Hello,

We supply spraying and spreading equipment to farm-machinery builders, who sell it to contractors under their own names. They are asking for a folding, battery-powered multirotor drone of the 30 L class, for terraces and wet fields that a tractor can't enter. We expect to take 1,000 a year.

It must carry 30 kg. Deliver it with a granule hopper, for fertiliser and seed of 0.85 kg/L and heavier. It should spread up to 20 kg/min over a strip at least 5 m wide from 3 m up. The spraying gear stays aboard and must deliver 7 L/min. Our 30 L liquid tank takes the hopper's place; we will shape it to your mounts, and it feeds through a 12 mm hose. The change may need hand tools.

Our customers already own the batteries: 51.8 V, 28 Ah, 10 kg, 280 A continuous and 560 A for 10 s. The body is 104 x 296 mm. It hangs by a ledge at each end, with 203 mm below the ledges, and plugs straight down onto two 8 mm pins per pole. Changing it must need no tools.

Two people lift the drone, so with battery and empty hopper it may weigh 50 kg at most. Folded by hand, it must fit 1,400 x 900 x 1,000 mm. It takes off from a trailer deck 3.2 m square. Sacks are emptied into it no higher than 1 m above the ground, and it must stand clear of 80 mm stubble.

With a full load it should hover for six minutes on four fifths of the battery. Full thrust should be at least 1.75 times the take-off weight.

It works in sun, fertiliser dust and spray, and is hosed down every evening. The electronics must stay dry.

We understand that you have a general shop for machining, sheet metal, welding and tube work, with outside suppliers for castings, forgings, mouldings, composites, extrusions, rubber, springs and electronics.

Regards

# The design

**Lifting 80 kg from a trailer deck**

The brief's limits add up to 80 kg at take-off: 50 kg ready to fly and 30 kg of load. At 1.75 times the weight I need about 1,370 N. Four rotors would have to give 343 N each, and on arms of the same length that raises the moment at the root by half. A four-rotor machine also falls if one drive stops. I choose six at 230 N. With the nose or tail drive dead, the four side rotors still give 920 N. Losing a side rotor upsets the yaw balance as well, so I don't claim that case until it is worked out.

The drives are bought units for a 40 mm tube, with motor, controller and lamp in one. The propellers are folding 36 inch ones, 459 mm in radius. I estimate the drone at 41 kg, so it hovers at 71 kg and 116 N a rotor. The ideal power is 6 x 116 N x 8.5 m/s = 5.9 kW. At 60% overall efficiency that is 9.8 kW, or 190 A. At 230 N a propeller needs about 230 N x 11.9 m/s / 0.7 = 3.9 kW on the shaft, which at 4,000 rpm is 9.3 N m; the motor peaks at 10 N m. Front and rear side rotors stand 963 mm apart, which leaves about 45 mm between tips. A 38 inch propeller (965 mm) would leave no safe gap.

**A hopper that can be filled where it sits**

A closed body above a slung hopper is the obvious layout. But disc, hopper and lid already reach 860 mm. A 78 mm carrier and a 70 mm cover on top would end at 1,008 mm, over the folded limit, and would block the mouth. So I leave the middle open. Two rails run fore and aft with 360 mm between them, a carrier closes each end, and the hopper drops in from above and hangs by its shoulders. Its mouth is about 230 x 330 mm, 854 mm above the ground.

At 0.85 kg/L, 30 kg fills 35 L, so the hopper holds about 40 L. It is rotationally moulded in HDPE with a 3 mm wall: a large hollow shape that fertiliser doesn't attack. The load's centre lies 55 mm ahead of the middle and the battery 153 mm behind it. 30 x 55 against 10 x 153 nearly cancel. As the hopper empties, the balance moves aft by about 1,530/41 = 37 mm, which the rotors must trim.

**Arms that pass each other**

Each side arm is 753 mm from fold to rotor, but the two folds on a side are only 638 mm apart. Folded along the rail about upright axes, the arms would collide. I tilt the axes by 14°, so the rear arms rise and the front arms dip. The rear ones fold first. Acetal clips on a bent post hold the tubes, 171 mm apart in height.

The clips let go at about 14 N, and the nose and tail arms hang without any, so each of the six arms also has a hook-and-loop strap that stays on the frame. Four are looped round the rails for the side arms, 500 mm long. Two are looped round the right-hand tie rods between the legs, for the nose and tail arms. These are 600 mm long: 57 mm go round the rod, 320 mm reach to the hanging tube and 126 mm go round it, which leaves about 95 mm to close on. For flight each strap is wound up where it sits.

For the lock I weigh a lever latch against a threaded nut. A latch with 0.2 mm of play, 42 mm from the pin, lets the rotor wander 3.6 mm. The nut wedges an 8° cone over the root's nose and takes the play out. The cone is 8 mm long and the thread M48 x 2, so four turns free the cone. Thrust tries to fold the rear arms, whose rotors also lean 6° forward: 230 N x 0.753 m x sin 20° = 59 N m, or about 1.4 kN on the nut. An O-ring brakes the nut, but there is no second latch.

Roots and knuckles are die-cast in A380, at 6,000 of each a year, with seats, cones and threads turned afterwards. The arm tubes are carbon, 40 x 37 mm. At the knuckle's mouth the stress is 230 N x 676 mm / 1,683 mm³ = 92 MPa. Aluminium of the same section would also carry that, but would add about 0.7 kg over six arms.

**Nylon for shape, metal for pull**

The carriers need ribs, screw towers and sloping pads for three arms, so I mould them in PA6-GF30; 1,000 of each a year justifies the tools. Nylon creeps under steady pull, so metal takes the side arms' pull. A side arm brings 230 N x 825 mm = 190 N m to the wall. Between the deck and a brace 63 mm below it, that is 3.0 kN at most. The brace is laser-cut 6061-T6, and its middle, 30 x 3 mm, sees 33 MPa. Steel limiters keep the root screws from crushing the wall, and aluminium sleeves carry the rail bolts' shear. The fold nuts and the walls behind the nose and tail arms are still nylon under pull; their creep must be calculated.

The rails are a 20 x 50 mm three-cell extrusion in 6063-T6. Three rotors at each end give at most 690 N x 615 mm / 2 = 212 N m in each rail, and 89 MPa at the middle bolt holes. That is about half of yield; fatigue at the holes isn't worked out yet. The skids are bent 25 x 1.5 mm tube. Crossed tie rods between them carry the radar, whose underside is 105 mm above the ground.

**Throwing and spraying**

A 220 mm disc at 1,000 rpm throws the granules at 11.5 m/s. At 20 kg/min it needs 0.33 kg/s x 0.11 m x 11.5 m/s = 0.42 N m before air drag on the vanes. Its gear motor gives 0.47 N m continuously and 1.0 N m at peak. Four ports under a toothed gate meter the flow. The gate turns 45° through 72:20 teeth, which takes 162° of a 180° servo. The servo's 2 N m becomes 7.2 N m at the gate. Under a full hopper, 4.6 kPa on 9,700 mm² presses on the gate with 45 N. With a friction factor of 0.4 on both faces that takes about 45 N x 0.8 x 0.045 m = 1.6 N m. A stirrer limited to 2.5 N m breaks bridges.

For liquid, two bought 4 L/min diaphragm pumps feed four bought atomisers under the side motors, each pump through a flow meter. A self-closing coupling takes the tank's 12 mm hose.

**Keeping 52 volts dry**

The carriers' decks split dry from wet. Boards and modules lie above, under ASA covers on foam gaskets; pumps and hoses lie below, in covers with drain openings. Leads pass the decks through slit rubber seals. The pumps' and spreader motors' 52 V controllers sit on the wet side with no protection class named, so sealed versions must be specified. The power board sits in the tail beside the battery socket and feeds six pairs of screw terminals. Six drives at their 87 A peak draw 522 A, inside the pack's 560 A for 10 s. Motor leads and hoses run inside the tubes and through the folds, with 50 mm of slack at each. The spreader motors, gate servo and radar have plugs with different pin layouts, so 52 V can't reach the 5 V and 12 V loads.

**Building it and opening it again**

Carriers, rails and skids are bolted first, then backing plates, hinge roots and braces. The straps, already wound up, are slid on the rails and the right-hand tie rods while these still have open ends. Arms are built aside and pinned in. Electronics, pumps and covers follow, then the hopper with its spreader, the stalks, the propellers and the battery. The top covers' screws are reached through holes in the lower covers. To change to liquid, two long bolts and two plugs free the hopper. The battery is held by two half-turn catches.

**Against the brief**

Missed, and holding up the drone's release:
- A second hold on the fold nuts. A nut that works loose can drop the drone on someone, so each hinge root needs a sprung catch that keeps the tightened nut from turning back. This alters the root's casting and the nut's mould. I still have to work out how it catches the nut wherever that comes tight, how a hand releases it, and how it stays clear of the nut's lug and the folding arm. The model that follows doesn't have it.

Met:
- Payload volume: about 40 L against the 35 L needed.
- Deck: 2.84 x 2.68 m over the turning propellers, on 3.2 m square.
- Filling height: 854 mm, under the 1 m limit.
- Stubble: 105 mm clear, over 80 mm.
- Battery change without tools (two hand-turned catches), tank change with hand tools (two bolts), and the 12 mm hose (coupling).

To be tested:
- Thrust: 1.97 times the weight at the estimated 71 kg, if each drive gives its 230 N.
- Mass: I budgeted 36.2 kg, but my estimate with hopper and spreader is 41.0 kg. That is over my budget and under the 50 kg limit.
- Folded size: estimated at 1,230 x 815 x 905 mm.
- Hover: 28 Ah x 0.8 / 190 A = 7 minutes.
- Spray: the pumps are rated at 8 L/min together, but the 7 L/min asked for also needs each atomiser to pass 1.75 L/min; its maker must confirm that.
- Spreading rate, the 5 m strip, and dryness under the hose.
- Battery fit: I assumed the pins' places and 6 mm thick ledges; the buyer must confirm both.
- Sun and fertiliser dust: the HDPE still needs a UV stabiliser and the bare aluminium plates a coating.

Some weak spots stay open. The fold nuts must be checked tight before every flight, above all on the rear arms, and that check doesn't replace the catch. The straps must be closed on the road and for lifting too, because an arm that swings out can hit whoever carries the drone. They must be wound up before flight: a tie rod's strap has 543 mm free, and the spreading disc turns about 200 mm from it and a propeller about 530 mm. Dust clogs them, so they have to be brushed out, and renewed when they no longer grip. Each tie rod's strap needs a keeper over its winding, which the model lacks. The pumps are dead weight while spreading. There is no stop button: disarming stops the motors, and lifting out the battery isolates everything. If disarming fails, nobody can safely reach the battery, so an independent cut-off must be added.

design.py (build123d, millimetres) builds the pieces and their assembly, and ends with product, the parts list, where each made piece names the folder of its shop programs. Its other words: bodies: what moves as one, the first standing still; joins: how the copies of a body hold; joints: a tree, each at 0 in the pose drawn; stops: copies that meet at the end of a range; couples: gears, screws, belts and cables; followers: pushed along until they touch; cables: drawn only; order: each copy with the way it comes from, and how far; show: about six seconds of the product at work; limbs: a latch, tab or flap that bends as part of its piece; carries: the load of its use; yearly: how many are made in a year; spec: the ratings, loads, sizes and flows of such a product; drives: what moves each axis; tools: tool points with their payload; balances: it walks, flies, swims or balances. Part 1 of 5:

FILE: design.py
"""Folding six-rotor spraying and spreading drone, 30 L class, with its granule hopper fitted. The nose points to -x."""

from functools import cache
from math import acos, atan2, cos, degrees, hypot, pi, radians, sin, sqrt, tan

from build123d import *


# Frame
RAIL_Y, RAIL_Z = 190, 618  # centre line of a rail
RAIL_W, RAIL_H, RAIL_L, RAIL_WALL, RAIL_WEB, CELL_R = 20, 50, 570, 1.5, 13, 0.5
RAIL_OUT, RAIL_IN, RAIL_TOP = RAIL_Y + RAIL_W / 2, RAIL_Y - RAIL_W / 2, RAIL_Z + RAIL_H / 2
BOLT_Z, END_BOLT_X = 18.5, 272  # bolt rows above and below the rail's middle
SLEEVE_D, SLEEVE_FIT, SLEEVE_L, SLEEVE_BORE, SLEEVE_SEAT, SLEEVE_HEAD = 7.5, 7.45, 19.8, 5.2, 12, 12.08  # dowel sleeves from carrier into rail
BAY, DECK_Z = 212, 656  # head and tail are measured from the bay's end and the deck's top, with x outward
DECK_Y, DECK_T, EAVE_Y = 203, 3, 143
CARRIER_H, CARRIER_WALL, STEP_X = 78, 4, 78
RIB_T, RIB_H, CROSS_RIB_Y = 3.5, 22, 30
END_GUSSETS = {3.7: 17.5, 11: 19, 20: 24}  # depths, by place across the pad
BUTTRESSES = (-21, -3, 5, 13, 22)
BRACE_Z, BRACE_T, BRACE_X, BRACE_W, BRACE_SCREWS = -63.5, 3, 110, 30, [(-18.5, y) for y in (-17, 0, 17)]
WING_X, WING_W, WING_ROOT, WING_R, WING_SCREW_Y, WING_INSERT_L = 42, 18, 86, 30, (156, 166), 8  # the brace's wings
ANGLE_W, ANGLE_FOOT, ANGLE_TOE, LEDGE_H = 52, 6, 21, 9
TOWER_D, TOWER_H, BRACKET_Z = 15, 30, -67
HEAD_TOWERS = [(20, 145), (140, 98)]
TAIL_TOWERS = [(20, 145), (120, 120.5)]
BELLY_TOWERS = [(20, 112), (140, 78)]
PUMP_TOWERS = [(20, 55), (140, 60)]
RECEIVER_TOWERS = [(52, 52)]
TRUNK_Y, TRUNK_Z, TRUNK_D, HOSE_Z, HOSE_HOLE = 162, -36, 20, -57, 11
CLEAR = {3: 3.4, 4: 4.5, 5: 5.5}  # clearance holes, ISO 273 medium

# Covers
COVER_WALL, GASKET_T, GASKET_W, GASKET_R, COVER_Z = 2.2, 2, 7, 5, 1.4
HEAD_PLAN = [(174, 130), (158, DECK_Y), (1.5, DECK_Y)]  # half outlines
TAIL_PLAN = [(153, 160), (136, DECK_Y), (1.5, DECK_Y)]
NOTCH_PLAN = [(1.5, 72), (38, 72), (54, 54)]  # room for the battery's nose
ANTENNA_AT, ANTENNA_SEAT, ANTENNA_D, ANTENNA_H, ANTENNA_SCREW = (122, 148), 92, 36, 68, 11
HEAD_VENT, TAIL_VENT, TAIL_ROOF = (72, 78, 63), (103, 96, 49), 4.5  # centres; slope of the tail's roof
VENT_L, VENT_W, VENT_RIM = 74, 42, 3
BELLY_H, COUPLING_X, BELLY_DRAIN = 46, 28, (28, 78)
BELLY_SOCKETS = [(19, 93), (35, 84), (19, 75)]  # spreader motor, gate servo, radar
LAMP_W, LAMP_H, LAMP_X = 60, 20, 164

# Arms
END_PIN, END_RISE, END_REACH = (443, 0, 620), 8, 458  # nose and tail: fold station, slope, distance to the rotor
SIDE_PIN, SIDE_RISE, SIDE_REACH, SWEEP = (340, 223, 615), 0.5, 753, 11
FOLD_TILT, FRONT_CANT, REAR_CANT = 14, 3, 6  # folded front arms dip and rear arms rise; forward tilt of the side rotors
TUBE_D, TUBE_BORE, TUBE_SEAT, TUBE_START, TUBE_END = 40, 37, 40.1, 13, 90  # 40 x 37 carbon tube
WHIP_AT, WHIP_L = 421, 200
PROP_ANGLES = [89, 83, 100, 103, 50, 140]  # each propeller against its arm
HANDS = [1, -1, 1, -1, -1, 1]  # 1 turns anticlockwise from above: diagonal side rotors alike, nose and tail opposed
BLADE_SWINGS = [2, 3, 6, 0, 12, 0]  # how far its blades rest out of line

# Fold joint: z runs along the arm from the pin, and the arm folds toward +x
FOLD, PIN_X, PIN_D, CAST_STOCK = 96, 22, 8, 0.5
ROOT_D, ROOT_BACK, ROOT_END, ROOT_FLOOR, ROOT_BORE = 58, -72, 46, 8, 49.4
SEAT_D, SEAT_Z, SEAT_WRAP, SLOT_Y, CHEEK_Y, STOP_Z = 50.1, 36, 1.6, 25.9, 31.5, -12.1
PIN_BOSS_R, PIN_BOSS_Y = 9.5, 35
CONE_D, CONE_Z, CONE_ANGLE, CONE_STOCK = 59, 38, 8, 0.4  # the root's nose, on which the nut wedges
THREAD_D, THREAD_PITCH, THREAD_Z, RELIEF_D = 48, 2, 63.5, 45.2  # M48 x 2
ROOT_PCD, ROOT_SCREW_COUNT, PILOT_D, RING_D, RING_T, ANGLE_TAP, ANGLE_DRILL = 36, 6, 25, 50, 8, 9.5, 11.5
RING_EARS, RING_SPAN = (-6, 22), 54
LIMITER_D, DOWEL_D, DOWEL_L, DOWEL_HOLE, DOWEL_X = 8, 4, 8, 5, 25
KNUCKLE_START, KNUCKLE_END, KNUCKLE_BORE, LAND_D, LAND_Z, LAND_END = 10, 77, 40.3, 50, 38, 60.5  # 0.15 of epoxy round the tube
GROOVE_D, GROOVE_Z, GROOVE_W, LIP_BORE, CROSS_Z = 46.7, 57.8, 2.6, 36, 26
EAR_R, EAR_Y, EAR_WEB_Y, EAR_X, BUSH_D, BUSH_L, BUSH_Y, CROSS_HEAD, CROSS_PAD = 10.5, 15, 18, 2.2, 10, 8.5, 24.8, -23.4, 25.5
NUT_D, NUT_RIM, NUT_END, NUT_BORE, NUT_LUG, NUT_RIBS, NUT_TURNS = 78, 63, 72, 50.2, 57, 12, [5, 5, 4.5, 5, 4.5, 5]
NUT_TAKE_UP = 3  # for the cone's swelling and wear
NUT_STEP, NUT_THREAD_Z = ROOT_END + NUT_TAKE_UP, LAND_END + NUT_TAKE_UP
NUT_ANGLES = [300, 35, 10, -55, -10, -35]  # where each thumb lug stands when tight
PIN_L, PIN_FIT, PIN_HEAD_D, PIN_HEAD_T, PIN_TAP = 69.6, 7.97, 14, 2.5, 12

# Propulsion unit: x along the arm from the rotor's axis, z up from the tube's axis
MOUNT_D, MOUNT_BACK, MOUNT_END, MOUNT_TOP, PAD_Z = 48, -160, 44, 26, -39
CLAMP_X, CLAMP_Z, CLAMP_Y = (-150, -120), -30, 11
PEG_X, PEG_DIP, PEG_SEAT, PEG_FIT = -105, FOLD_TILT + REAR_CANT, 26, 4.1  # locating screw; at this dip both rear tubes are drilled alike
BELL_D, MOTOR_Z, BELL_TOP, BEARING_Z = 106, 30, 68, (35, 53)
BELL_PCD, BELL_SCREW_COUNT, BELL_SCREW_Z = 86, 6, 66.4
HUB_SCREW, PIVOT_R, BLADE_Z, PROP_R = (11, 19), 40, 80, 459
AEROFOIL = [(1, 0.06), (0.65, 0.42), (0.3, 0.55), (0.07, 0.32), (0, 0), (0.07, -0.3), (0.3, -0.45), (0.65, -0.28), (1, -0.06)]  # of chord and thickness
# radius, leading edge, chord, thickness, pitch angle, droop
BLADE_ROOT = [(50, 10, 20, 7, 0, 0), (85, 18, 42, 8.5, 13, 0), (122, 25, 65, 8.5, 19, 0), (160, 27, 75, 7.5, 19, 0)]
BLADE_TAPER = [BLADE_ROOT[-1], (260, 24, 61, 5.5, 14, 0), (360, 18, 46, 4, 11, 1), (PROP_R, 10, 29, 2, 9, 3)]

# Stalks and atomisers
FRONT_STALK_X, REAR_STALK_X, STALK_D, STALK_WALL, STALK_L = -42, -120, 25, 1.5, 200
HANGER_T, HANGER_W, HANGER_H, HANGER_ENDS, HANGER_FEET = 3, 50, 40, (-142, 36), [(-86, 20), (25, 20)]
HANGER_GAP, HANGER_OUT = 25.3, 29.7  # inside and outside of its cheeks
STALK_PIVOT, STALK_STUB, STALK_LOCK, STALK_HOLE, STALK_FOLD, LOCK_PULL = -18.5, 15.4, 15, 5.1, 80, 38
STALK_HEEL, STALK_BEVEL = -6, 20
STALK_BOLT, STALK_PLUG, ATOMISER_H, VALVE_Y = 13, 25, 142, 33
OUTLET_X, OUTLET_DIP = -68, 35  # where hose and lead leave the mount
STALK_TIE, TIED_LEAD = 24, 15  # above the atomiser; from a 25 tube's axis

# Landing gear
SKID_D, SKID_WALL, SKID_R, SKID_Y = 25, 1.5, 60, 260
LEG_X, LEG_RAKE, LEG_OFF, LEG_TOP, KNEE_Z = 208, 15.5, 16.2, 639, 570  # at the rail's middle; the legs splay below the knee
SOCKET_D, SOCKET_BORE, SOCKET_W, SOCKET_T, SOCKET_DROP, SOCKET_BOLT = 31, 25.3, 56, 3.5, 35, 22.5
TIE_Z, TIE_D, TIE_WALL, TIE_START, TIE_FLAT, TIE_EDGE = 213, 16, 1, 14, 25, 9
CLAMP_L, CLAMP_BOLT, CLAMP_TIP, CLAMP_EAR, CLAMP_GAP = 28, 27, 35, 4, 3.2
HUB_D, HUB_H, HUB_BOLT, RADAR_D, RADAR_H = 90, 11, 34, 90, 97
PEG_AT, PEG_HOLE = 14, 6  # from a tie rod's inner end

# Arm clips
POST_T, POST_W, POST_Y, POST_BEND, POST_KNEE = 5, 24, (237.8, 236.3), 7.5, 30
CLIP_Z, CLIP_FOOT, CLIP_W, CLIP_TOE, CLIP_SEAT, CLIP_ACCESS = (-88.9, 82.6), 34, 24, 4.6, 4, 10  # from the rail's middle: front arms low, rear arms high
CLIP_BORE, CLIP_WALL, CLIP_MOUTH, CLIP_NECK, CLIP_HORN, CLIP_FLEX = 40.2, 3.2, 37, 18, 19, 4.5  # each jaw is spread 1.5 at about 14 N/mm; 14 N pull the tube out

# Arm straps, drawn wound up for flight
STRAP_W, RAIL_ROLL, ROD_ROLL = 20, 5, 11  # thickness of the windings on a rail and on a tie rod
RAIL_STRAP_X, ROD_STRAP_X = (-70, -26), 60  # between the hopper's seats and bolts; from a tie rod's bolt

# Hopper and lid: z from the hopper's shoulder
SEAT_T, SEAT_L, SEAT_R, SEAT_X, HOPPER_BOLT_X = 12, 70, 4, (-120, 20), -45
HOPPER_Z, HOPPER_WALL, HOPPER_TOP, HOPPER_REAR, WAIST_Y = RAIL_TOP + SEAT_T, 3, 188, 88, 152
OUTLET_D, OUTLET_Z, MOUTH_Z, MOUTH_INSET, MOUTH_R, CAP_H = 130, -355, 199, 9, 20, 4
LID_PLAN = [(84, 146), (56, 178), (-104, 178), (-170, 120)]
LID_Z, LID_H, LID_WALL, LID_OPEN = 191, 14, 2.5, 211.8
LEAF_T, LEAF_W, LEAF_DROP, CURL_R, CURL_ARC, LEAF_SCREWS = 2, 24, 66, 2.25, 270, (38, 57)
LID_AXIS, LID_HINGE_Y = (HOPPER_REAR + LEAF_T + CURL_R, 197), 90
LID_CATCH_X, CATCH_T, LID_PIN_D = -186, 7.4, 4
CATCH_R, CATCH_FLAT, CATCH_LAND, CATCH_RISE = 15, 8, 9, 5.8
SPACER_D, SPACER_L = 10, 15
RIVET_NUTS = {4: (6, 9, 1, 10), 5: (7, 10, 1, 21)}  # hole, head, its thickness, length

# Battery
BATTERY_X, BATTERY_T, BATTERY_W, BATTERY_DROP, BATTERY_CAP = 153, 104, 296, 203, 52  # heights from its ledges
GUIDE_H, GUIDE_FLOOR, GUIDE_BOLT, GUIDE_PLAY, LEDGE_T, CATCH_Y = 12, 3, 20, 0.25, 6, 170

# Battery socket: x and z as in the tail
INLET_FOOT, INLET_H, INLET_TAIL, INSERT_L, INSERT_W, FLOAT = (30, 35), 18, 24, 28, 48, 3
BAR_Z, CUSHION_Z, NOSE_Z, PLINTH_Z, SLEEVE_Z = 11, (14.5, 21), 20, 26, (29, 47)
POLE_Y, POLE_PINS, POLE_D, POLE_TIP, DATA_PINS, DATA_D, DATA_TIP = 13, (-6.5, 6.5), 8, 45, (-4, 4), 2, 36
CONTACT_FOOT, CONTACT_HOLE = (69, 87), 6

# Spreader: z from the top of its floor
SPREADER_Z, FLOOR_T, RIM_H, FLANGE_T, COLLAR_TOP, COLLAR_BOLT = 284, 3, 6, 3, 42, 32
SPREADER_R, SPREADER_SCREW, SKIRT_R, SKIRT_ARC, SKIRT_H = 80, 83, 124, 50, 38
GEAR_M, GATE_TEETH, PINION_TEETH, GATE_T, GATE_OPEN, GATE_BORE, GATE_PLAY = 2, 72, 20, 2, 45, 50.6, 0.5
PORT_R, PORT_ARC, HOOD_D, HOOD_H, HOOD_ROOF = (32, 55), 30, 50, 140, 4
COLLAR_D, COLLAR_BORE, COLLAR_THROAT, COLLAR_LEDGE, NECK_GASKET_T = 139.4, 132.1, 122, 14, 3  # it bears only on the neck's three rivet nuts
SWITCH_D, SWITCH_Z, SWITCH_BEARING, WEEP_Z, DRAIN_R = 12, 28, 60, 18, (71.5, 76)
GEARBOX_D, GEARBOX_PILOT, MOTOR_PCD, MOTOR_L, SHAFT_D, LIP_SEAL_D, LIP_SEAL_W = 36, 22, 28, 66, 8, 16, 5
MOTOR_FACE, MOTOR_PLATE_SCREWS = -8, [(0, -31), (0, 31)]
PINION_FACES, PINION_TOP, PINION_HUB_D, PINION_RECESS, SPLINE_D = (0.3, 4), 9.5, 12, 8, 5.9
SERVO_X, SERVO_Z = -GEAR_M * (GATE_TEETH + PINION_TEETH) / 2, 18.5
SERVO_HOLES = [(x, y) for x in (-5, 5) for y in (-34.85, 14.65)]  # standard servo, 49.5 x 10
DISC_D, DISC_Z, VANES, MOTOR_LEAD_D, MOTOR_LEAD_Z = 220, -34, 6, 7, -8
STIRRER_T, STIRRER_W, STIRRER_R, STIRRER_DROPS, STIRRER_Z = 5, 16, 42, (70, 124), HOOD_H + 6  # one finger breaks bridges, one sweeps the ports
STIRRER_BEND, STIRRER_HOLE, BACKLASH, SPLINE_PLAY = 6, (8.1, 3.05), 0.2, 0.04

# Electronics and pumps, in the head and the tail
BOARD_Z, BOARD_R, VOLTS = 6, 3, 51.8
POWER_BOARD, POWER_BOARD_X, POWER_HOLES = (80, 120, 2), 106, [(-34, 53), (34, 8)]
SIGNAL_BOARD, SIGNAL_BOARD_X, SIGNAL_HOLES = (33, 274, 1.6), 114.5, [(-12.5, 48), (-12.5, 108)]
PLUS_X, MINUS_X, TERMINAL_Y, TERMINAL_W, TERMINAL_H, TERMINAL_HOLE, LUG_T, LUG_L = (82, 93, 104), (117, 128, 139), 44, 9, 8, 5, 1, 19
DATA_X, FEED_X, OUTLET_PLUG_X, LAMP_PLUG_X, TAIL_PLUG_Y, TAIL_SLOT_Y = 98.5, 110.5, 122.5, 133.5, 26, 99
HEAD_PLUG_X, PLUG_PITCH, HEAD_SLOT_X, FEED_SLOT, LINK_SLOT = 122, 12, 90, -2, -1
HEAD_SLOTS = {"Outlet plug": (-10, -8, -5, 3, 5, 8), "Regulator plug": (10,), "Signal plug": (-9, -7, -4, 0, 4, 7, 9), "Three-pole plug": (-6, 6),
              "Four-pole plug": (-3, 2), "Five-pole plug": (1,)}
PLUG_H, OUTLET_PLUG_H, FEED_PLUG_H, XT30_PITCH = 10, 17, 16, 5
MODULE_X, MODULE_Y, REGULATOR_AT, PAD_T, PLATE_T = 52, 94, (60, 160), 2, 2
PANEL_Z, PANEL_WINDOW = 18, [(-70, 5), (70, 5), (52, 30), (-52, 30)]
CAMERA_Z, CAMERA_SCREW, CAMERA_T, LENS_HOLE = -26, 15, 9, 14  # under the nose arm
PUMP_X, PUMP_Y, PUMP_DROP, PUMP_PORT, PUMP_SCREWS = 42, 29, 25, 11, [(x, y) for x in (48, 88) for y in (-19, 19)]
SEAL_T, SEAL_SLIT, SEAL_W = 3, 0.15, 18
METER_OUTLETS, METER_RISE = (35, 51), 10

CUT = Mode.SUBTRACT
ORIGIN = [(0, 0)]
ALONG_X = Plane.YZ  # sketch in y, z
ALONG_Y = Plane.ZX  # sketch in z, x
SIDES = (1, -1)


# ---------------------------------------------------------------- features

def slope(angle):
    return tan(radians(angle))


def polar(r, angle):
    return r * cos(radians(angle)), r * sin(radians(angle))


def circle_of(r, count, first=45):
    return [polar(r, first + 360 * k / count) for k in range(count)]


def rect(x0, x1, y0, y1):
    return [(x0, y0), (x1, y0), (x1, y1), (x0, y1)]


def centred(w, h, x=0, y=0):
    return rect(x - w / 2, x + w / 2, y - h / 2, y + h / 2)


def both(half):
    """Points on the +y side, followed by their mirror images."""
    return [*half, *((x, -y) for x, y in reversed(half))]


def shrunk(points, by):
    """The polygon with every side moved inward."""
    corners = [Vector(p) for p in points]
    sides = [(b - a).normalized() for a, b in zip(corners, corners[1:] + corners[:1])]
    sense = 1 if sum(a.cross(b).Z for a, b in zip(corners, corners[1:] + corners[:1])) > 0 else -1
    inward = [Vector(-s.Y, s.X) * sense for s in sides]
    moved = [c + (inward[k - 1] + inward[k]) * (by / (1 + inward[k - 1].dot(inward[k]))) for k, c in enumerate(corners)]
    return [(p.X, p.Y) for p in moved]


def outline(points, r=0, on=Plane.XY):
    with BuildSketch(on) as sketch:
        Polygon(*points, align=None)
        if r:
            fillet(sketch.vertices(), r)
    return sketch.sketch


def slab(points, z0, z1, draft=0, r=0, on=Plane.XY, mode=Mode.ADD):
    """Extrudes an outline with corners r from z0 to z1; it narrows on the way by the draft."""
    start = outline(points, r, on.offset(z0))
    if not draft:
        return extrude(start, z1 - z0, dir=on.z_dir, mode=mode)
    return loft([start, outline(shrunk(points, abs(z1 - z0) * slope(draft)), r, on.offset(z1))], ruled=True, mode=mode)


def turned(profile, places=ORIGIN, on=Plane.XY, mode=Mode.ADD):
    """Revolves a profile of (radius, height) at each place."""
    with BuildPart() as round_part:
        revolve(outline(profile, on=Plane.XZ), Axis.Z)
    return add([on.location * Pos(place) * round_part.part for place in places], mode=mode)


def post(d, z0, z1, places=ORIGIN, draft=0, on=Plane.XY, mode=Mode.ADD):
    return turned([(0, z0), (d / 2, z0), (d / 2 - abs(z1 - z0) * slope(draft), z1), (0, z1)], places, on, mode)


def bore(d, z0, z1, places=ORIGIN, draft=0, on=Plane.XY):
    return post(d, z0, z1, places, draft, on, CUT)


def sleeve(d, inner, z0, z1, on=Plane.XY, mode=Mode.ADD):
    return turned(rect(inner / 2, d / 2, z0, z1), on=on, mode=mode)


def sector(r0, r1, z0, z1, middle, arc, draft=0, mode=Mode.ADD):
    """Part of a ring, about the direction middle."""
    lean = abs(z1 - z0) * slope(draft)
    section = outline([(r0, z0), (r1, z0), (r1 - lean, z1), (r0 + lean, z1)], on=Plane.XZ)
    return revolve(Rot(0, 0, middle - arc / 2) * section, Axis.Z, arc, mode=mode)


def facet(at, bearing, rise):
    """The plane through a point whose normal has that bearing from +x and that rise."""
    return Plane(at, z_dir=(*polar(cos(radians(rise)), bearing), sin(radians(rise))))


def hewn(facets, inset=0, r=0):
    """The body inside the facets (point, bearing, rise) and their mirror images in y, with its edges rounded."""
    with BuildPart() as body:
        Box(1000, 1000, 1000)
        for (x, y, z), bearing, rise in facets:
            for side in SIDES if bearing % 180 else (1,):
                split(bisect_by=facet((x, side * y, z), side * bearing, rise).offset(-max(r, inset)), keep=Keep.BOTTOM)
        if r > inset:
            offset(amount=r - inset, kind=Kind.ARC)
    return body.part


def rib(profile, at, on, mode=Mode.ADD):
    """A drafted rib under a deck: a profile of (place along it, depth), across the normal of the plane."""
    ends, depth = [p[0] for p in profile], min(p[1] for p in profile)
    half, tip = RIB_T / 2, RIB_T / 2 + depth * slope(0.5)
    wedge = [(at - half, 0), (at - tip, depth), (at + tip, depth), (at + half, 0)]
    with BuildPart() as web:
        if on == ALONG_X:
            slab(profile, at - RIB_T, at + RIB_T, on=ALONG_X)
            slab([(z, x) for x, z in wedge], min(ends) - 1, max(ends) + 1, on=ALONG_Y, mode=Mode.INTERSECT)
        else:
            slab([(z, x) for x, z in profile], at - RIB_T, at + RIB_T, on=ALONG_Y)
            slab(wedge, min(ends) - 1, max(ends) + 1, on=ALONG_X, mode=Mode.INTERSECT)
    return add(web.part, mode=mode)


def flank(teeth):
    """One flank of a 20 degree involute tooth, from root to tip, as (radius, angle from the tooth's middle)."""
    pitch = GEAR_M * teeth / 2
    base, root, tip = pitch * cos(radians(20)), pitch - 1.25 * GEAR_M, pitch + GEAR_M

    def involute(r):
        return tan(acos(base / r)) - acos(base / r)

    start = max(base, root)
    radii = [start + (tip - start) * k / 5 for k in range(6)]
    points = [(r, degrees((pi * GEAR_M / 2 - BACKLASH) / (2 * pitch) + involute(pitch) - involute(r))) for r in radii]
    return [(root, points[0][1]), *points] if root < base else points


def toothed(teeth, middles):
    """The outline of the teeth that stand at these angles."""
    side = flank(teeth)
    return [polar(r, middle + a) for middle in middles for r, a in [*((r, -a) for r, a in side), *reversed(side)]]


# ---------------------------------------------------------------- layout

def spot(place, x=0, y=0, z=0):
    return (place * Pos(x, y, z)).position


def heading(place, x=0, y=0, z=1):
    return spot(place, x, y, z) - place.position


def aimed(at, way):
    """The place whose z axis points that way."""
    return Plane(at, z_dir=way).location


TAIL = Pos(BAY, 0, DECK_Z)
HEAD = Rot(0, 0, 180) * TAIL


def side_arm(end, side):
    x, y, z = SIDE_PIN
    return Pos(end * x, side * y, z) * Rot(0, 0, side * (90 - end * SWEEP)) * Rot(0, -SIDE_RISE, 0)


# Arms 1 to 6: nose, front left, rear left, tail, rear right, front right
TAIL_ARM = Pos(END_PIN) * Rot(0, -END_RISE, 0)
ARMS = [Rot(0, 0, 180) * TAIL_ARM, side_arm(-1, -1), side_arm(1, -1), TAIL_ARM, side_arm(1, 1), side_arm(-1, 1)]
END_ARMS, FRONT_ARMS, REAR_ARMS, SIDE_ARMS = (0, 3), (1, 5), (2, 4), (1, 2, 4, 5)
REACHES = [END_REACH if k in END_ARMS else SIDE_REACH for k in range(6)]
HINGE_ROLLS = [0, 90 - FOLD_TILT, -90 - FOLD_TILT, 0, 90 + FOLD_TILT, FOLD_TILT - 90]
CANTS, VALVE_TURNS = [0, FRONT_CANT, REAR_CANT, 0, -REAR_CANT, -FRONT_CANT], {1: 180, 2: 0, 4: 180, 5: 0}
HINGES = [arm * Rot(roll, 0, 0) * Rot(0, 90, 0) for arm, roll in zip(ARMS, HINGE_ROLLS)]
MOTORS = [arm * Pos(reach, 0, 0) * Rot(cant, 0, 0) for arm, reach, cant in zip(ARMS, REACHES, CANTS)]
PEG_SEATS = {side: facet((PEG_X, 0, 0), side * 90, -PEG_DIP) for side in SIDES}
MOUNT_PEGS = [motor * PEG_SEATS[side].location for motor, side in zip(MOTORS, (1, 1, 1, 1, -1, -1))]
ROTORS = [motor * Rot(0, 0, angle) for motor, angle in zip(MOTORS, PROP_ANGLES)]
PIVOTS = [rotor * Rot(0, 0, turn) * Pos(PIVOT_R, 0, BLADE_Z) * Rot(0, 0, way * swing) for rotor, swing in zip(ROTORS, BLADE_SWINGS) for turn, way in ((0, -1), (180, 1))]
STALKS = {k: MOTORS[k] * Pos(FRONT_STALK_X if k in FRONT_ARMS else REAR_STALK_X, 0, PAD_Z + STALK_PIVOT) for k in SIDE_ARMS}
STALK_END = STALK_STUB - STALK_L
ATOMISERS = {k: STALKS[k] * Pos(0, 0, STALK_END + STALK_PLUG) * Rot(0, 0, VALVE_TURNS[k]) for k in SIDE_ARMS}
ROOT_SCREWS = circle_of(ROOT_PCD / 2, ROOT_SCREW_COUNT, 30)
END_PAD = spot(TAIL.inverse() * ARMS[3], ROOT_BACK)
SIDE_PAD = spot(TAIL.inverse() * ARMS[4], ROOT_BACK)
CORNERS = [(-1, -1), (1, -1), (1, 1), (-1, 1)]  # (end, side) of each leg


def leg_point(z, end=1, side=1):
    splay = max(KNEE_Z - z, 0) / (KNEE_Z - SKID_D / 2) * (SKID_Y - RAIL_OUT - LEG_OFF)
    return Vector(end * (LEG_X + (RAIL_Z - z) * slope(LEG_RAKE)), side * (RAIL_OUT + LEG_OFF + splay), z)


def leg_clamp_place(end, side):
    up = (leg_point(KNEE_Z, end, side) - leg_point(TIE_Z, end, side)).normalized()
    level = TIE_Z + CLAMP_BOLT * hypot(up.X, up.Y)
    inward = Vector(0, 0, level) - leg_point(level, end, side)
    return Plane(leg_point(level, end, side), x_dir=inward - up * inward.dot(up), z_dir=up).location


def tie_rod_place(clamp):
    """From the bolt through its flat end, level, toward the hub."""
    across = heading(clamp, 0, 1, 0)
    return Plane(spot(clamp, CLAMP_BOLT), x_dir=across.cross(Vector(0, 0, 1)), z_dir=across).location


SKID_PATH = [leg_point(z, end) - Vector(0, SKID_Y, SKID_D / 2) for end in (-1, 1) for z in (LEG_TOP, KNEE_Z, SKID_D / 2)[::-end]]
LEG_TOPS = [Pos(leg_point(RAIL_Z, end, side)) * Rot(0, -end * LEG_RAKE, 0) * Rot(0, 0, 90 - 90 * side) for end, side in CORNERS]
SKIDS = [Rot(0, 0, turn) * Pos(0, SKID_Y, SKID_D / 2) for turn in (180, 0)]
LEG_CLAMPS = [leg_clamp_place(*corner) for corner in CORNERS]
TIE_RODS = [tie_rod_place(clamp) for clamp in LEG_CLAMPS]
TIE_L = round(hypot(TIE_RODS[0].position.X, TIE_RODS[0].position.Y) - TIE_START)
TIE_HUB = Pos(0, 0, TIE_RODS[0].position.Z)
# Bolts through a rail's +x half as (x, z): leg socket, then carrier alone
SOCKET_BOLTS = [(LEG_X - z * slope(LEG_RAKE) + x, z) for x in (-SOCKET_BOLT, SOCKET_BOLT) for z in (-BOLT_Z, BOLT_Z)]
END_BOLTS = [(END_BOLT_X, z) for z in (-BOLT_Z, BOLT_Z)]
POST_BOLTS = [(0, z) for z in (-BOLT_Z, BOLT_Z)]
RAIL_BOLTS = [(end * x, z) for end in SIDES for x, z in SOCKET_BOLTS + END_BOLTS] + POST_BOLTS
CARRIER_BOLTS = [(x, z) for x, z in RAIL_BOLTS if abs(x) > BAY]
LONG_BOLTS = [(x, z) for x, z in CARRIER_BOLTS if abs(x) < END_BOLT_X]  # through leg socket, rail and carrier
CARRIER_HOLES = [(RAIL_Z + z - DECK_Z, x - BAY) for x, z in CARRIER_BOLTS if x > 0]
GUIDE_BOLTS = [(BATTERY_X + x, 0) for x in (-GUIDE_BOLT, GUIDE_BOLT)]
HOPPER = Pos(0, 0, HOPPER_Z)
SPREADER = Pos(0, 0, SPREADER_Z)
BATTERY = Pos(BATTERY_X, 0, RAIL_TOP + GUIDE_H)
SPREADER_SCREWS = circle_of(SPREADER_SCREW, 4)
COLLAR_WAYS = [Vector(way) for way in circle_of(1, 3, 0)]
SWITCH_SEAT = facet((0, 0, SWITCH_Z), SWITCH_BEARING, 0)
GEARBOX_SCREWS = circle_of(MOTOR_PCD / 2, 4)
GATE_TEETH_AT = [180 + 360 * k / GATE_TEETH for k in range(-11, 3)]
HEAD_VENTS = [Pos(HEAD_VENT[0], side * HEAD_VENT[1], HEAD_VENT[2]) for side in SIDES]
TAIL_VENTS = [Pos(TAIL_VENT[0], side * TAIL_VENT[1], TAIL_VENT[2]) * Rot(0, TAIL_ROOF, 0) for side in SIDES]
ANTENNA_SCREWS = [(x + dx, y) for x, y in both([ANTENNA_AT]) for dx in (-ANTENNA_SCREW, ANTENNA_SCREW)]
POWER_POSTS = [(POWER_BOARD_X + x, y) for x, y in both(POWER_HOLES)]
SIGNAL_POSTS = [(SIGNAL_BOARD_X + x, y) for x, y in both(SIGNAL_HOLES)]
PUMP_HOLES = [(PUMP_X + x, side * PUMP_Y + y) for side in SIDES for x, y in PUMP_SCREWS]
TERMINALS = both([(x, TERMINAL_Y) for x in PLUS_X + MINUS_X])


# ---------------------------------------------------------------- frame

RAIL_CELLS = [rect(RAIL_WALL - RAIL_W / 2, RAIL_W / 2 - RAIL_WALL, z0, z1) for z0, z1 in (
    (RAIL_WALL - RAIL_H / 2, -RAIL_WEB - RAIL_WALL), (-RAIL_WEB, RAIL_WEB), (RAIL_WEB + RAIL_WALL, RAIL_H / 2 - RAIL_WALL))]


def make_side_rail():
    """Extruded box with two webs, which keep the bolts from crushing it."""
    with BuildPart() as rail:
        slab(centred(RAIL_W, RAIL_H), -RAIL_L / 2, RAIL_L / 2, r=RAIL_WALL, on=ALONG_X)
        for cell in RAIL_CELLS:
            slab(cell, -RAIL_L / 2, RAIL_L / 2, r=CELL_R, on=ALONG_X, mode=CUT)
        bore(CLEAR[5], -RAIL_W, RAIL_W, [(z, x) for x, z in RAIL_BOLTS], on=ALONG_Y)
        bore(SLEEVE_D, -RAIL_W, RAIL_W, [(z, x) for x, z in CARRIER_BOLTS], on=ALONG_Y)
        bore(CLEAR[4], -RAIL_H, RAIL_H, GUIDE_BOLTS)
        bore(CLEAR[5], -RAIL_H, RAIL_H, [(HOPPER_BOLT_X, 0)])
    return rail.part


def side_wall(z):
    """Thickness of a carrier's drafted side wall under the washer of a bolt row."""
    return round(CARRIER_WALL + (RAIL_Z + z + 7.5 - DECK_Z + CARRIER_H / 2) * slope(0.5), 2)


def rail_sleeve(z):
    """Hollow dowel round a rail bolt: its head is pressed into the carrier's wall and takes the bolt's pull, its shank fits the rail."""
    r, head, top = SLEEVE_FIT / 2, SLEEVE_HEAD / 2, side_wall(z)
    with BuildPart() as dowel:
        turned([(SLEEVE_BORE / 2, -SLEEVE_L), (r - 0.3, -SLEEVE_L), (r, 0.3 - SLEEVE_L), (r, 0), (head - 0.3, 0), (head, 0.3), (head, top), (SLEEVE_BORE / 2, top)])
    return dowel.part


def make_upper_rail_sleeve():
    return rail_sleeve(BOLT_Z)


def make_lower_rail_sleeve():
    return rail_sleeve(-BOLT_Z)


def carrier_form(inset):
    """The carrier's box, or the room in it: wide between the rails, narrower between the side arms' pads."""
    lean = 0.5 if inset else 0
    shared = [((0, 0, -CARRIER_H), 180, 1), ((0, 0, -CARRIER_H - 2 * inset), 0, -90), ((0, 0, inset - DECK_T if inset else 0), 0, 90)]
    return [hewn([*shared, ((0, RAIL_IN, -CARRIER_H / 2), 90, lean), ((STEP_X, RAIL_IN, -CARRIER_H / 2), 1, lean)], inset),
            hewn([*shared, (SIDE_PAD, 90 - SWEEP, SIDE_RISE), (END_PAD, 0, END_RISE)], inset)]


def tower(places, z, hole, plug):
    """Hollow posts from the deck up or down to z, cored from the deck's other side; their ends hold a screw or an insert."""
    foot, mouth, way = (0, -DECK_T, 1) if z > 0 else (-DECK_T, 0, -1)
    post(TOWER_D, foot, z, both(places), 1)
    bore(TOWER_D - 4.4, mouth, z - way * plug, both(places), 1)
    bore(hole, z, z - way * plug, both(places))


def root_pads(end, arms):
    """The faces on which the hinge roots stand, in the carrier's coordinates."""
    return [Plane(end.inverse() * HINGES[k] * Pos(0, 0, ROOT_BACK)) for k in arms]


def eave(side):
    """The drafted underside of the deck where it overhangs."""
    return facet((0, side * EAVE_Y, -DECK_T), -side * 90, 89.4)


def side_pad(side):
    """On the deck above a side arm's pad, with x along the arm."""
    return Pos(SIDE_PAD.X, side * SIDE_PAD.Y) * Rot(0, 0, side * (90 - SWEEP))


def side_ledge(side):
    """Buttressed ledge under the deck, on which the top of a backing angle bears."""
    x = -CARRIER_WALL - RING_T - RIB_T / 2 - 0.4
    with BuildPart() as ledge:
        rib(rect(-ANGLE_W / 2, ANGLE_W / 2, -LEDGE_H, -1), x, ALONG_X)
        for y in BUTTRESSES:
            rib([(x, -1), (x, 0.2 - LEDGE_H), (x - 10, 0.2 - LEDGE_H), (x - 34, -1)], side * y, ALONG_Y)
    return ledge.part


WING_SCREWS = both([(WING_X, y) for y in WING_SCREW_Y])


def wing_boss(side):
    """Hollow pier on a side wall, between the rail's bolts, with two inserts for a wing of the cross brace."""
    (inner, outer), half, wall, floor = WING_SCREW_Y, TOWER_D / 2, RAIL_IN - CARRIER_WALL, BRACE_Z + WING_INSERT_L + 1
    slab(rect(WING_X - half, WING_X + half, side * (inner - half), side * (RAIL_IN - 0.5)), -DECK_T, BRACE_Z, 1, 2)
    slab(rect(WING_X - 4.5, WING_X + 4.5, side * (inner - 4.5), side * (wall + 0.8)), 0, floor, 1, 1, mode=CUT)
    slab(rect(WING_X - 3.4, WING_X + 3.4, side * (outer + 5.6), side * (wall - 0.3)), floor, BRACE_Z + CARRIER_WALL, 1, 1, mode=CUT)
    bore(6, BRACE_Z, floor, [(WING_X, side * y) for y in WING_SCREW_Y])  # M5 inserts


def carrier(plan, towers, board_posts):
    """Ribbed box, open below, that carries three arms; its deck is the floor of the electronics bay."""
    with BuildPart() as box:
        slab(both(plan), -DECK_T, 0, r=5)
        for side in SIDES:
            split(bisect_by=eave(side))
        add(carrier_form(0))
        add(carrier_form(CARRIER_WALL), mode=CUT)
        for side in SIDES:  # stops for the rails' ends
            slab(rect(RAIL_Z - RAIL_H / 2 - DECK_Z, -1, RAIL_L / 2 - BAY + 0.5, STEP_X - 0.5), side * (RAIL_IN - 1), side * RAIL_OUT, 1, on=ALONG_Y)
        # ribs and gussets lead the arms' moments into the deck
        span = [(158, -1), (158, BRACE_Z + 1), (144, BRACE_Z + 1), (112, -RIB_H)]
        rib([*span, *((-y, z) for y, z in reversed(span))], STEP_X - 1.8, ALONG_X)
        for side in SIDES:
            rib([(3, -1), (3, -RIB_H), (24, -RIB_H), (104, -40), (152, -68), (163, -77), (151.5, -1)], side * CROSS_RIB_Y, ALONG_Y)
            add(side_pad(side) * side_ledge(side))
            wing_boss(side)
            for y, depth in END_GUSSETS.items():
                rib([(151.5, -1), (154.5, -depth), (142, -depth), (122, -1)], side * y, ALONG_Y)
        tower(towers, TOWER_H, CLEAR[4], 3)
        tower(BELLY_TOWERS, -CARRIER_H, 5, 9)
        post(8, 0, BOARD_Z, board_posts, 1)
        bore(4, -DECK_T, BOARD_Z, board_posts)
    return box.part


def head_moulding():
    with BuildPart() as head:
        add(carrier(HEAD_PLAN, HEAD_TOWERS, SIGNAL_POSTS))
        tower(PUMP_TOWERS, BRACKET_Z, 5, 9)
        tower(RECEIVER_TOWERS, TOWER_H, 5, 9)
        for y0, y1 in ((-101, -33), (-27, 27), (33, 101)):  # ways for the leads
            slab(rect(HEAD_SLOT_X - 6, HEAD_SLOT_X + 6, y0, y1), -DECK_T, 0, r=3, mode=CUT)
    return head.part


def tail_moulding():
    with BuildPart() as tail:
        add(carrier(TAIL_PLAN, TAIL_TOWERS, POWER_POSTS))
        for side in SIDES:  # ways for the leads
            slab(centred(65, 14, FEED_X + 0.5, side * TAIL_SLOT_Y), -DECK_T, 0, r=3, mode=CUT)
        post(8, -DECK_T, -9, both([INLET_FOOT]), 1)
        bore(4, -9, 0, both([INLET_FOOT]))
    return tail.part


BRACE_HOLES = both([tuple(spot(side_pad(1), *screw))[:2] for screw in BRACE_SCREWS]) + WING_SCREWS


def make_cross_brace():
    """Joins the backing angles of two side arms: it takes the pull of their moment, and the deck the push.
    Its wings tie them to the side walls at the rails, and close the carrier against twist."""
    end = [tuple(spot(side_pad(1), x, y))[:2] for x, y in ((-34, -25), (-12.5, -25), (-12.5, 25))]
    heel, tip, back = WING_SCREW_Y[0] - 8, WING_SCREW_Y[1] + 8, BRACE_X - BRACE_W / 2
    wing = [(WING_X + WING_W / 2 - 2, tip), (WING_X - WING_W / 2, tip), (WING_X - WING_W / 2, heel), (back, WING_ROOT)]
    with BuildPart() as brace:
        with BuildSketch() as plan:
            Polygon(*both([(BRACE_X + BRACE_W / 2, 92), *end, *wing]), align=None)
            fillet([v for v in plan.vertices() if abs(v.Y) > WING_ROOT + 1], 4)
            fillet([v for v in plan.vertices() if abs(v.Y) < WING_ROOT + 1], WING_R)
        extrude(amount=BRACE_T, dir=(0, 0, 1))
        bore(CLEAR[5], 0, BRACE_T, BRACE_HOLES)
        bore(9, 0, BRACE_T, both(TAIL_TOWERS[1:]))  # lets a cover screw and its driver through
    return brace.part


def wall_holes(end, arms):
    """(diameter, places, face) of the holes through a carrier's walls."""
    back = Plane.YZ.offset(-0.1).rotated((0, 0, 180))
    return [*((d, places, pad) for pad in root_pads(end, arms) for d, places in ((PILOT_D, ORIGIN), (LIMITER_D, ROOT_SCREWS), (DOWEL_D, [(DOWEL_X, 0)]))),
            *((SLEEVE_SEAT, ORIGIN, Plane((x, side * RAIL_IN, z), z_dir=(0, side, 0))) for side in SIDES for z, x in CARRIER_HOLES),
            *((d, [(side * TRUNK_Y, z) for side in SIDES], back) for d, z in ((TRUNK_D, TRUNK_Z), (HOSE_HOLE, HOSE_Z)))]


HEAD_HOLES, TAIL_HOLES = wall_holes(HEAD, (0, *FRONT_ARMS)), wall_holes(TAIL, (3, *REAR_ARMS))


def drilled(moulding, holes):
    with BuildPart() as piece:
        add(moulding)
        for d, places, face in holes:
            bore(d, 1, -CARRIER_WALL - 1.5, places, on=face)
    return piece.part


def make_head_carrier():
    return drilled(head_moulding(), HEAD_HOLES)


def make_tail_carrier():
    return drilled(tail_moulding(), TAIL_HOLES)


# ---------------------------------------------------------------- covers

HEAD_FRONT = ((HEAD_PLAN[0][0], 0, 0), 0, 6)
HEAD_FACETS = [((0, 0, -20), 0, -90), ((1.5, 0, 0), 180, 6), ((8, 0, 52), 180, 50), ((0, DECK_Y, 0), 90, 13), HEAD_FRONT,
               ((*HEAD_PLAN[1], 0), 12.5, 10), ((169, 0, 45), 0, 67), ((148, 192, 36), 45, 48), ((0, 112, 70), 90, 82), ((0, 0, 70), 0, 90)]
TAIL_FACETS = [((0, 0, -20), 0, -90), ((1.5, 0, 0), 180, 4), ((0, DECK_Y, 0), 90, 5), ((TAIL_PLAN[0][0], 0, 0), 0, 6),
               ((*TAIL_PLAN[1], 0), 21.5, 6), ((70, 199, 41), 82, 64), ((149, 0, 38), 0, 50), ((TAIL_VENT[0], 0, TAIL_VENT[2]), 0, 90 - TAIL_ROOF)]
HEAD_TROUGH = both([(128, 96), (118, 104), (-20, 104)])
BELLY_END = ((LAMP_X, 0, 0), 0, -8)
CAMERA_SEAT = Plane(Pos(LAMP_X, 0, 0) * Rot(0, -BELLY_END[2], 0) * Pos(0, 0, CAMERA_Z) * Rot(0, 90, 0))
CAMERA_HOLES = [(LENS_HOLE, ORIGIN), (CLEAR[3], both([(0, CAMERA_SCREW)]))]


@cache
def head_form(inset):
    with BuildPart() as form:
        add(hewn(HEAD_FACETS, inset, 5))
        slab(shrunk(HEAD_TROUGH, -inset / 2), HEAD_VENT[2] - inset, 75, -35, 6, mode=CUT)
        post(ANTENNA_D + 5 - 2 * inset, ANTENNA_SEAT - inset, 40, both([ANTENNA_AT]), -9)
    return form.part


@cache
def tail_form(inset):
    with BuildPart() as form:
        add(hewn(TAIL_FACETS, inset, 5))
        slab(shrunk(both([*reversed(NOTCH_PLAN[1:]), (-20, NOTCH_PLAN[0][1])]), 1 - inset), -22, 70, -3, 6 + inset, mode=CUT)
        roof = Plane(Pos(TAIL_VENT[0], 0, TAIL_VENT[2]) * Rot(0, TAIL_ROOF, 0))
        slab(centred(300, 92 + inset), -3 - inset, 4, -45, on=roof, mode=CUT)
    return form.part


def top_cover(form, towers, vents):
    """A shell with screw bosses that meet the deck's towers, and windows for two vent grilles."""
    seat = TOWER_H - COVER_Z
    with BuildPart() as bosses:
        post(8.6, seat, 80, both(towers), -0.5)
        bore(3.5, seat, 80, both(towers), 0.6)
    with BuildPart() as room:
        add(form(COVER_WALL))
        add(bosses.part, mode=CUT)
    with BuildPart() as cover:
        add(form(0))
        add(room.part, mode=CUT)
        split(bisect_by=Plane.XY)
        for vent in vents:
            slab(centred(VENT_L - 2 * VENT_RIM, VENT_W - 2 * VENT_RIM), 0.5, -COVER_WALL - 0.5, 6, 3, Plane(vent), CUT)
    return cover.part


def make_head_cover():
    with BuildPart() as cover:
        add(top_cover(head_form, HEAD_TOWERS, HEAD_VENTS))
        slab(PANEL_WINDOW, HEAD_PLAN[0][0] - 8, HEAD_PLAN[0][0] + 1, -3, 2, ALONG_X, CUT)
        bore(8, ANTENNA_SEAT - 4, ANTENNA_SEAT, both([ANTENNA_AT]))
        bore(CLEAR[3], ANTENNA_SEAT - 4, ANTENNA_SEAT, ANTENNA_SCREWS)
    return cover.part


def socket_notch():
    return notch(50 + 2 * COVER_Z, INLET_TAIL, 50, 62, 0.25)


def make_tail_cover():
    with BuildPart() as cover:
        add(top_cover(tail_form, TAIL_TOWERS, TAIL_VENTS))
        add(socket_notch(), mode=CUT)
    return cover.part


HEAD_SEAL = both(HEAD_PLAN)
TAIL_SEAL = both(TAIL_PLAN + NOTCH_PLAN)


def gasket(plan, width, thickness, r):
    with BuildPart() as ring:
        slab(plan, 0, thickness, r=r)
        slab(shrunk(plan, width), 0, thickness, r=r, mode=CUT)
    return ring.part


def make_head_gasket():
    return gasket(HEAD_SEAL, GASKET_W, GASKET_T, GASKET_R)


def make_tail_gasket():
    return gasket(TAIL_SEAL, GASKET_W, GASKET_T, GASKET_R)


# Leads through the decks as (place along the seal, diameter)
DATA_WAY, TAIL_WAY, CAMERA_WAY = -54, 54, 66
HEAD_LEADS = sorted([(k * PLUG_PITCH, 5 if k == FEED_SLOT else 3 if k in (-7, -6, -4, 0, 4, 6, 7) else 4) for k in range(-8, 9) if k != LINK_SLOT]
                    + [(y, 3) for y in (DATA_WAY, TAIL_WAY, CAMERA_WAY, 78, 90)])
TAIL_LEADS = [*((x, 5) for x in PLUS_X + MINUS_X), (OUTLET_PLUG_X, 4)]
LEFT_LEADS = sorted([*TAIL_LEADS, (LAMP_PLUG_X, 3)])
RIGHT_LEADS = sorted([*TAIL_LEADS, (LAMP_PLUG_X, 4), (FEED_X, 5), (DATA_X, 3)])


def seal_blank(leads):
    with BuildPart() as blank:
        slab(rect(leads[0][0] - 6.4, leads[-1][0] + 6.4, -SEAL_W / 2, SEAL_W / 2), 0, SEAL_T, r=3)
        for x, d in leads:
            bore(d, 0, SEAL_T, [(x, 0)])
    return blank.part


def lead_seal(leads):
    """Closes a slot in the deck round its leads; their plugs are pushed through the slit."""
    with BuildPart() as seal:
        add(seal_blank(leads))
        slab(rect(leads[0][0], leads[-1][0], -SEAL_SLIT / 2, SEAL_SLIT / 2), 0, SEAL_T, mode=CUT)
    return seal.part


def make_head_lead_seal():
    return lead_seal(HEAD_LEADS)


def make_left_lead_seal():
    return lead_seal(LEFT_LEADS)


def make_right_lead_seal():
    return lead_seal(RIGHT_LEADS)


def make_socket_seal():
    """Foam tape over the battery socket, where it passes under the tail cover."""
    with BuildPart() as tape:
        slab(rect(51, 60, -25 - GASKET_T, 25 + GASKET_T), COVER_Z, INLET_TAIL + GASKET_T)
        slab(rect(51, 60, -25, 25), COVER_Z, INLET_TAIL, mode=CUT)
    return tape.part


def make_vent_grille():
    """Slotted panel over a breather membrane."""
    with BuildPart() as grille:
        slab(centred(VENT_L, VENT_W), 0, 1.6, 4, 4)
        slab(centred(VENT_L - 2 * VENT_RIM - 0.6, VENT_W - 2 * VENT_RIM - 0.6), 0, -2, 6, 3)
        slab(centred(VENT_L - 10, VENT_W - 10), 0, -2, -2, 2, mode=CUT)
        for k in range(-2, 3):
            slab(centred(VENT_L - 20, 1.6, 0, 5.5 * k), 0, 1.6, r=0.7, mode=CUT)
    return grille.part

def make_vent_membrane():
    with BuildPart() as membrane:
        slab(centred(VENT_L - 12, VENT_W - 12), -0.4, 0, r=2)
    return membrane.part


def belly_form(inset):
    shared = [((0, 0, 20), 0, 90), ((0, 0, -BELLY_H), 0, -90), ((0, 0, 0), 180, -8)]
    return [hewn([*shared, ((0, RAIL_IN, 0), 90, -8), ((0, RAIL_IN - 4, -30), 90, -45), ((STEP_X, 0, 0), 0, -8)], inset, 6),
            hewn([*shared, ((SIDE_PAD.X, SIDE_PAD.Y, 0), 90 - SWEEP, -8), BELLY_END, ((40, 0, 0), 180, -8)], inset, 6)]


def belly_cover(towers):
    """Drained splash guard under a carrier, with four screw wells and a hole under each screw of the top cover; the dry bay is above the deck."""
    with BuildPart() as tray:
        add(belly_form(0))
        add(belly_form(COVER_WALL), mode=CUT)
        split(bisect_by=Plane.XY, keep=Keep.BOTTOM)
        post(TOWER_D, 1 - BELLY_H, 0, both(BELLY_TOWERS), 1)
        bore(TOWER_D - 4, -BELLY_H, -COVER_WALL, both(BELLY_TOWERS), 1)
        bore(CLEAR[4], -COVER_WALL, 0, both(BELLY_TOWERS))
        bore(10, -BELLY_H, 3 - BELLY_H, both(towers))
    return tray.part


def head_belly_moulding():
    with BuildPart() as tray:
        add(belly_cover(HEAD_TOWERS))
        bore(22, -BELLY_H, 3 - BELLY_H, [(COUPLING_X, 0)])  # suction coupling and drain
        bore(10.2, -BELLY_H, 3 - BELLY_H, BELLY_SOCKETS)  # M8 panel sockets, IEC 61076-2-104
    return tray.part


def make_head_belly_cover():
    with BuildPart() as tray:
        add(head_belly_moulding())
        for d, places in CAMERA_HOLES:
            bore(d, 1, -COVER_WALL - 1, places, on=CAMERA_SEAT)
    return tray.part


def notch(width, height, x0, x1, flare=1):
    """Opens a cover's rim, with drafted sides."""
    beyond = -1 if height > 0 else 1
    with BuildPart() as gap:
        slab([(-width / 2 - flare, beyond), (width / 2 + flare, beyond), (width / 2, height), (-width / 2, height)], x0, x1, on=ALONG_X)
    return gap.part


def lamp_notch():
    return notch(LAMP_W, -LAMP_H, LAMP_X - 10, LAMP_X + 2)


def make_tail_belly_cover():
    with BuildPart() as tray:
        add(belly_cover(TAIL_TOWERS))
        add(lamp_notch(), mode=CUT)
        bore(4, -BELLY_H, 3 - BELLY_H, both([BELLY_DRAIN]))  # drains
    return tray.part


# ---------------------------------------------------------------- landing gear

def make_skid():
    """One loop of tube: two legs and the runner between them."""
    with BuildPart() as skid:
        with BuildLine() as path:
            FilletPolyline(*SKID_PATH, radius=SKID_R)
        with BuildSketch(Plane(SKID_PATH[0], z_dir=SKID_PATH[1] - SKID_PATH[0])):
            Circle(SKID_D / 2)
            Circle(SKID_D / 2 - SKID_WALL, mode=CUT)
        sweep(path=path.wire())
        for top in LEG_TOPS[2:]:
            bore(CLEAR[5], -SKID_D, SKID_D, on=Plane(SKIDS[1].inverse() * top * ALONG_X.location))
    return skid.part


def make_leg_bung():
    r, grip = SKID_D / 2, SKID_D / 2 - SKID_WALL + 0.2
    with BuildPart() as bung:
        turned([(0, 1), (r - 3, 1), (r - 3, -12), (r - 2, -12), (grip, -8), (r - 2, -8), (grip, -4), (r - 2, -4), (r - SKID_WALL, 0), (r, 0), (r - 1, 2.5), (0, 2.5)])
    return bung.part


def socket_section():
    with BuildSketch() as section:
        Circle(SOCKET_D / 2)
        Polygon(*rect(-SOCKET_W / 2, SOCKET_W / 2, -LEG_OFF, SOCKET_T - LEG_OFF), align=None)
        fillet([v for v in section.vertices() if abs(v.X) < SOCKET_D / 2 - 1], 1.5)
        Circle(SOCKET_BORE / 2, mode=CUT)
    return section.sketch


def socket_holes(hand):
    """Its rail bolts as (z, x)."""
    return [(p.Z, p.X) for p in (spot(Rot(0, hand * LEG_RAKE, 0), hand * (x - LEG_X), 0, z) for x, z in SOCKET_BOLTS)]


def leg_socket(hand):
    """A length of flanged profile, mitred so that its ends lie level."""
    level = Plane(Rot(0, hand * LEG_RAKE, 0))
    with BuildPart() as socket:
        extrude(socket_section(), RAIL_H, both=True)
        split(bisect_by=level.offset(RAIL_H / 2), keep=Keep.BOTTOM)
        split(bisect_by=level.offset(-SOCKET_DROP))
        bore(CLEAR[5], -LEG_OFF, SOCKET_T - LEG_OFF, socket_holes(hand), on=ALONG_Y)
        bore(CLEAR[5], -SOCKET_D, SOCKET_D, on=ALONG_X)
    return socket.part


def make_leg_socket_a():
    return leg_socket(1)


def make_leg_socket_b():
    with BuildPart() as socket:
        add(mirror(leg_socket(1), Plane.YZ, mode=Mode.PRIVATE))
    return socket.part


def leg_clamp_section(bridge=0):
    """It is extruded with a bridge across the ears' tips."""
    with BuildSketch() as section:
        Circle(SOCKET_D / 2)
        Polygon(*rect(0, CLAMP_TIP + bridge, -CLAMP_GAP / 2 - CLAMP_EAR, CLAMP_GAP / 2 + CLAMP_EAR), align=None)
        fillet([v for v in section.vertices() if 0 < v.X < CLAMP_BOLT], 1.5)
        Circle(SKID_D / 2 + 0.05, mode=CUT)
        Polygon(*rect(0, CLAMP_TIP, -CLAMP_GAP / 2, CLAMP_GAP / 2), align=None, mode=CUT)
    return section.sketch


def make_leg_clamp():
    """Slit collar; its bolt pins the tie rod's flat end, and draws it shut on the leg before the ears meet that flat."""
    with BuildPart() as clamp:
        extrude(leg_clamp_section(), CLAMP_L / 2, both=True)
        bore(CLEAR[5], -SKID_D, SKID_D, [(0, CLAMP_BOLT)], on=ALONG_Y)
    return clamp.part


def make_tie_rod():
    """Tube with one end pressed flat; x runs from its bolt hole."""
    width, flat_end = pi * (TIE_D - TIE_WALL) / 2 + TIE_WALL, TIE_FLAT - TIE_EDGE
    round_start = flat_end + 1.2 * TIE_D

    def section(x, across, thick):
        with BuildSketch(ALONG_X.offset(x)) as oval:
            SlotOverall(across, thick)
        return oval.sketch

    with BuildPart() as rod:
        extrude(section(-TIE_EDGE, width, 2 * TIE_WALL), TIE_FLAT)
        loft([section(flat_end, width, 2 * TIE_WALL), section(round_start, TIE_D + 0.02, TIE_D)], ruled=True)
        post(TIE_D, round_start, TIE_L, on=ALONG_X)
        inner = TIE_D - 2 * TIE_WALL
        loft([section(flat_end, width - 2 * TIE_WALL, 0.1), section(round_start, inner + 0.02, inner)], ruled=True, mode=CUT)
        bore(inner, round_start, TIE_L, on=ALONG_X)
        bore(CLEAR[5], -2, 2)
        bore(PEG_HOLE, -TIE_D, TIE_D, [(0, TIE_L - PEG_AT)], on=ALONG_Y)
    return rod.part


ROD_SEATS = [Plane(spot(TIE_HUB.inverse() * rod, TIE_L), z_dir=heading(rod, -1, 0, 0)) for rod in TIE_RODS]


def make_tie_hub_shell():
    """Half of the housing at the tie rods' crossing, with a peg into each rod; z = 0 is the rods' level."""
    with BuildPart() as shell:
        post(HUB_D + 4, 0, 3.5)
        for channel in ROD_SEATS:
            post(TIE_D + 5.6, -1, HUB_D / 2, on=channel)
        post(38, 0, HUB_H, draft=2)
        post(10.5, 0, HUB_H, circle_of(HUB_BOLT, 4, 0), 1)
        post(HUB_D, 0, HUB_H, draft=2, mode=Mode.INTERSECT)
        for channel in ROD_SEATS:
            bore(TIE_D, -1, HUB_D / 2, on=channel)
            slab(centred(PEG_HOLE - 0.8, 2.4, PEG_AT), TIE_D / 2 + 0.5, TIE_D / 2 - 2.5, 2, 1, Plane(channel.origin, x_dir=channel.z_dir))
        bore(32, 0, HUB_H - 2.6, draft=2)
        bore(CLEAR[4], HUB_H, 0, circle_of(HUB_BOLT, 4, 0), -1)
    return shell.part


def make_radar():
    with BuildPart() as radar:
        turned([(0, 0), (RADAR_D / 2 - 4, 0), (RADAR_D / 2 - 4, -18), (RADAR_D / 2 + 1, -20), (RADAR_D / 2 + 1, -30), (RADAR_D / 2, -31),
                (RADAR_D / 2 - 1, -RADAR_H), (0, -RADAR_H)])
        fillet(radar.edges().sort_by(Axis.Z)[0], 10)
        bore(4, -12, 0, circle_of(HUB_BOLT, 4, 0))
        post(9, 0, -RADAR_D / 2 - 6, [(-12, -10)], on=ALONG_X)
    return radar.part


# ---------------------------------------------------------------- arm clips

# Middle line of the post as (out from the rail, up from its middle)
POST_OUT = [y - RAIL_OUT + POST_T / 2 for y in POST_Y]
POST_PATH = [(POST_OUT[0], CLIP_Z[0] - 16), (POST_OUT[0], -POST_KNEE - 18), (POST_T / 2, -POST_KNEE), (POST_T / 2, POST_KNEE),
             (POST_OUT[1], POST_KNEE + 18), (POST_OUT[1], CLIP_Z[1] + 16)]


def strip(path, thickness, radius, width):
    """A bent strip along a middle line in y and z."""
    with BuildPart() as bent:
        with BuildLine(ALONG_X) as line:
            FilletPolyline(*path, radius=radius + thickness / 2)
        start, second = (Vector(0, *p) for p in path[:2])
        with BuildSketch(Plane(start, x_dir=(1, 0, 0), z_dir=second - start)):
            Rectangle(width, thickness)
        sweep(path=line.line)
    return bent.part


def make_clip_post():
    with BuildPart() as bracket:
        add(strip(POST_PATH, POST_T, POST_BEND, POST_W))
        bore(CLEAR[5], -1, POST_T + 1, [(z, x) for x, z in POST_BOLTS], on=ALONG_Y)
        bore(CLEAR[5], min(POST_OUT) - POST_T, max(POST_OUT) + POST_T, [(z, 0) for z in CLIP_Z], on=ALONG_Y)
    return bracket.part


CLIP_BASE = Pos(0, 0, -5) * Rot(-CLIP_TOE, 0, 0) * Pos(0, -CLIP_FOOT, 0)  # the clip's foot is slanted as the folded arm is
CLIP_SOLE = Plane(CLIP_BASE * ALONG_Y.location)
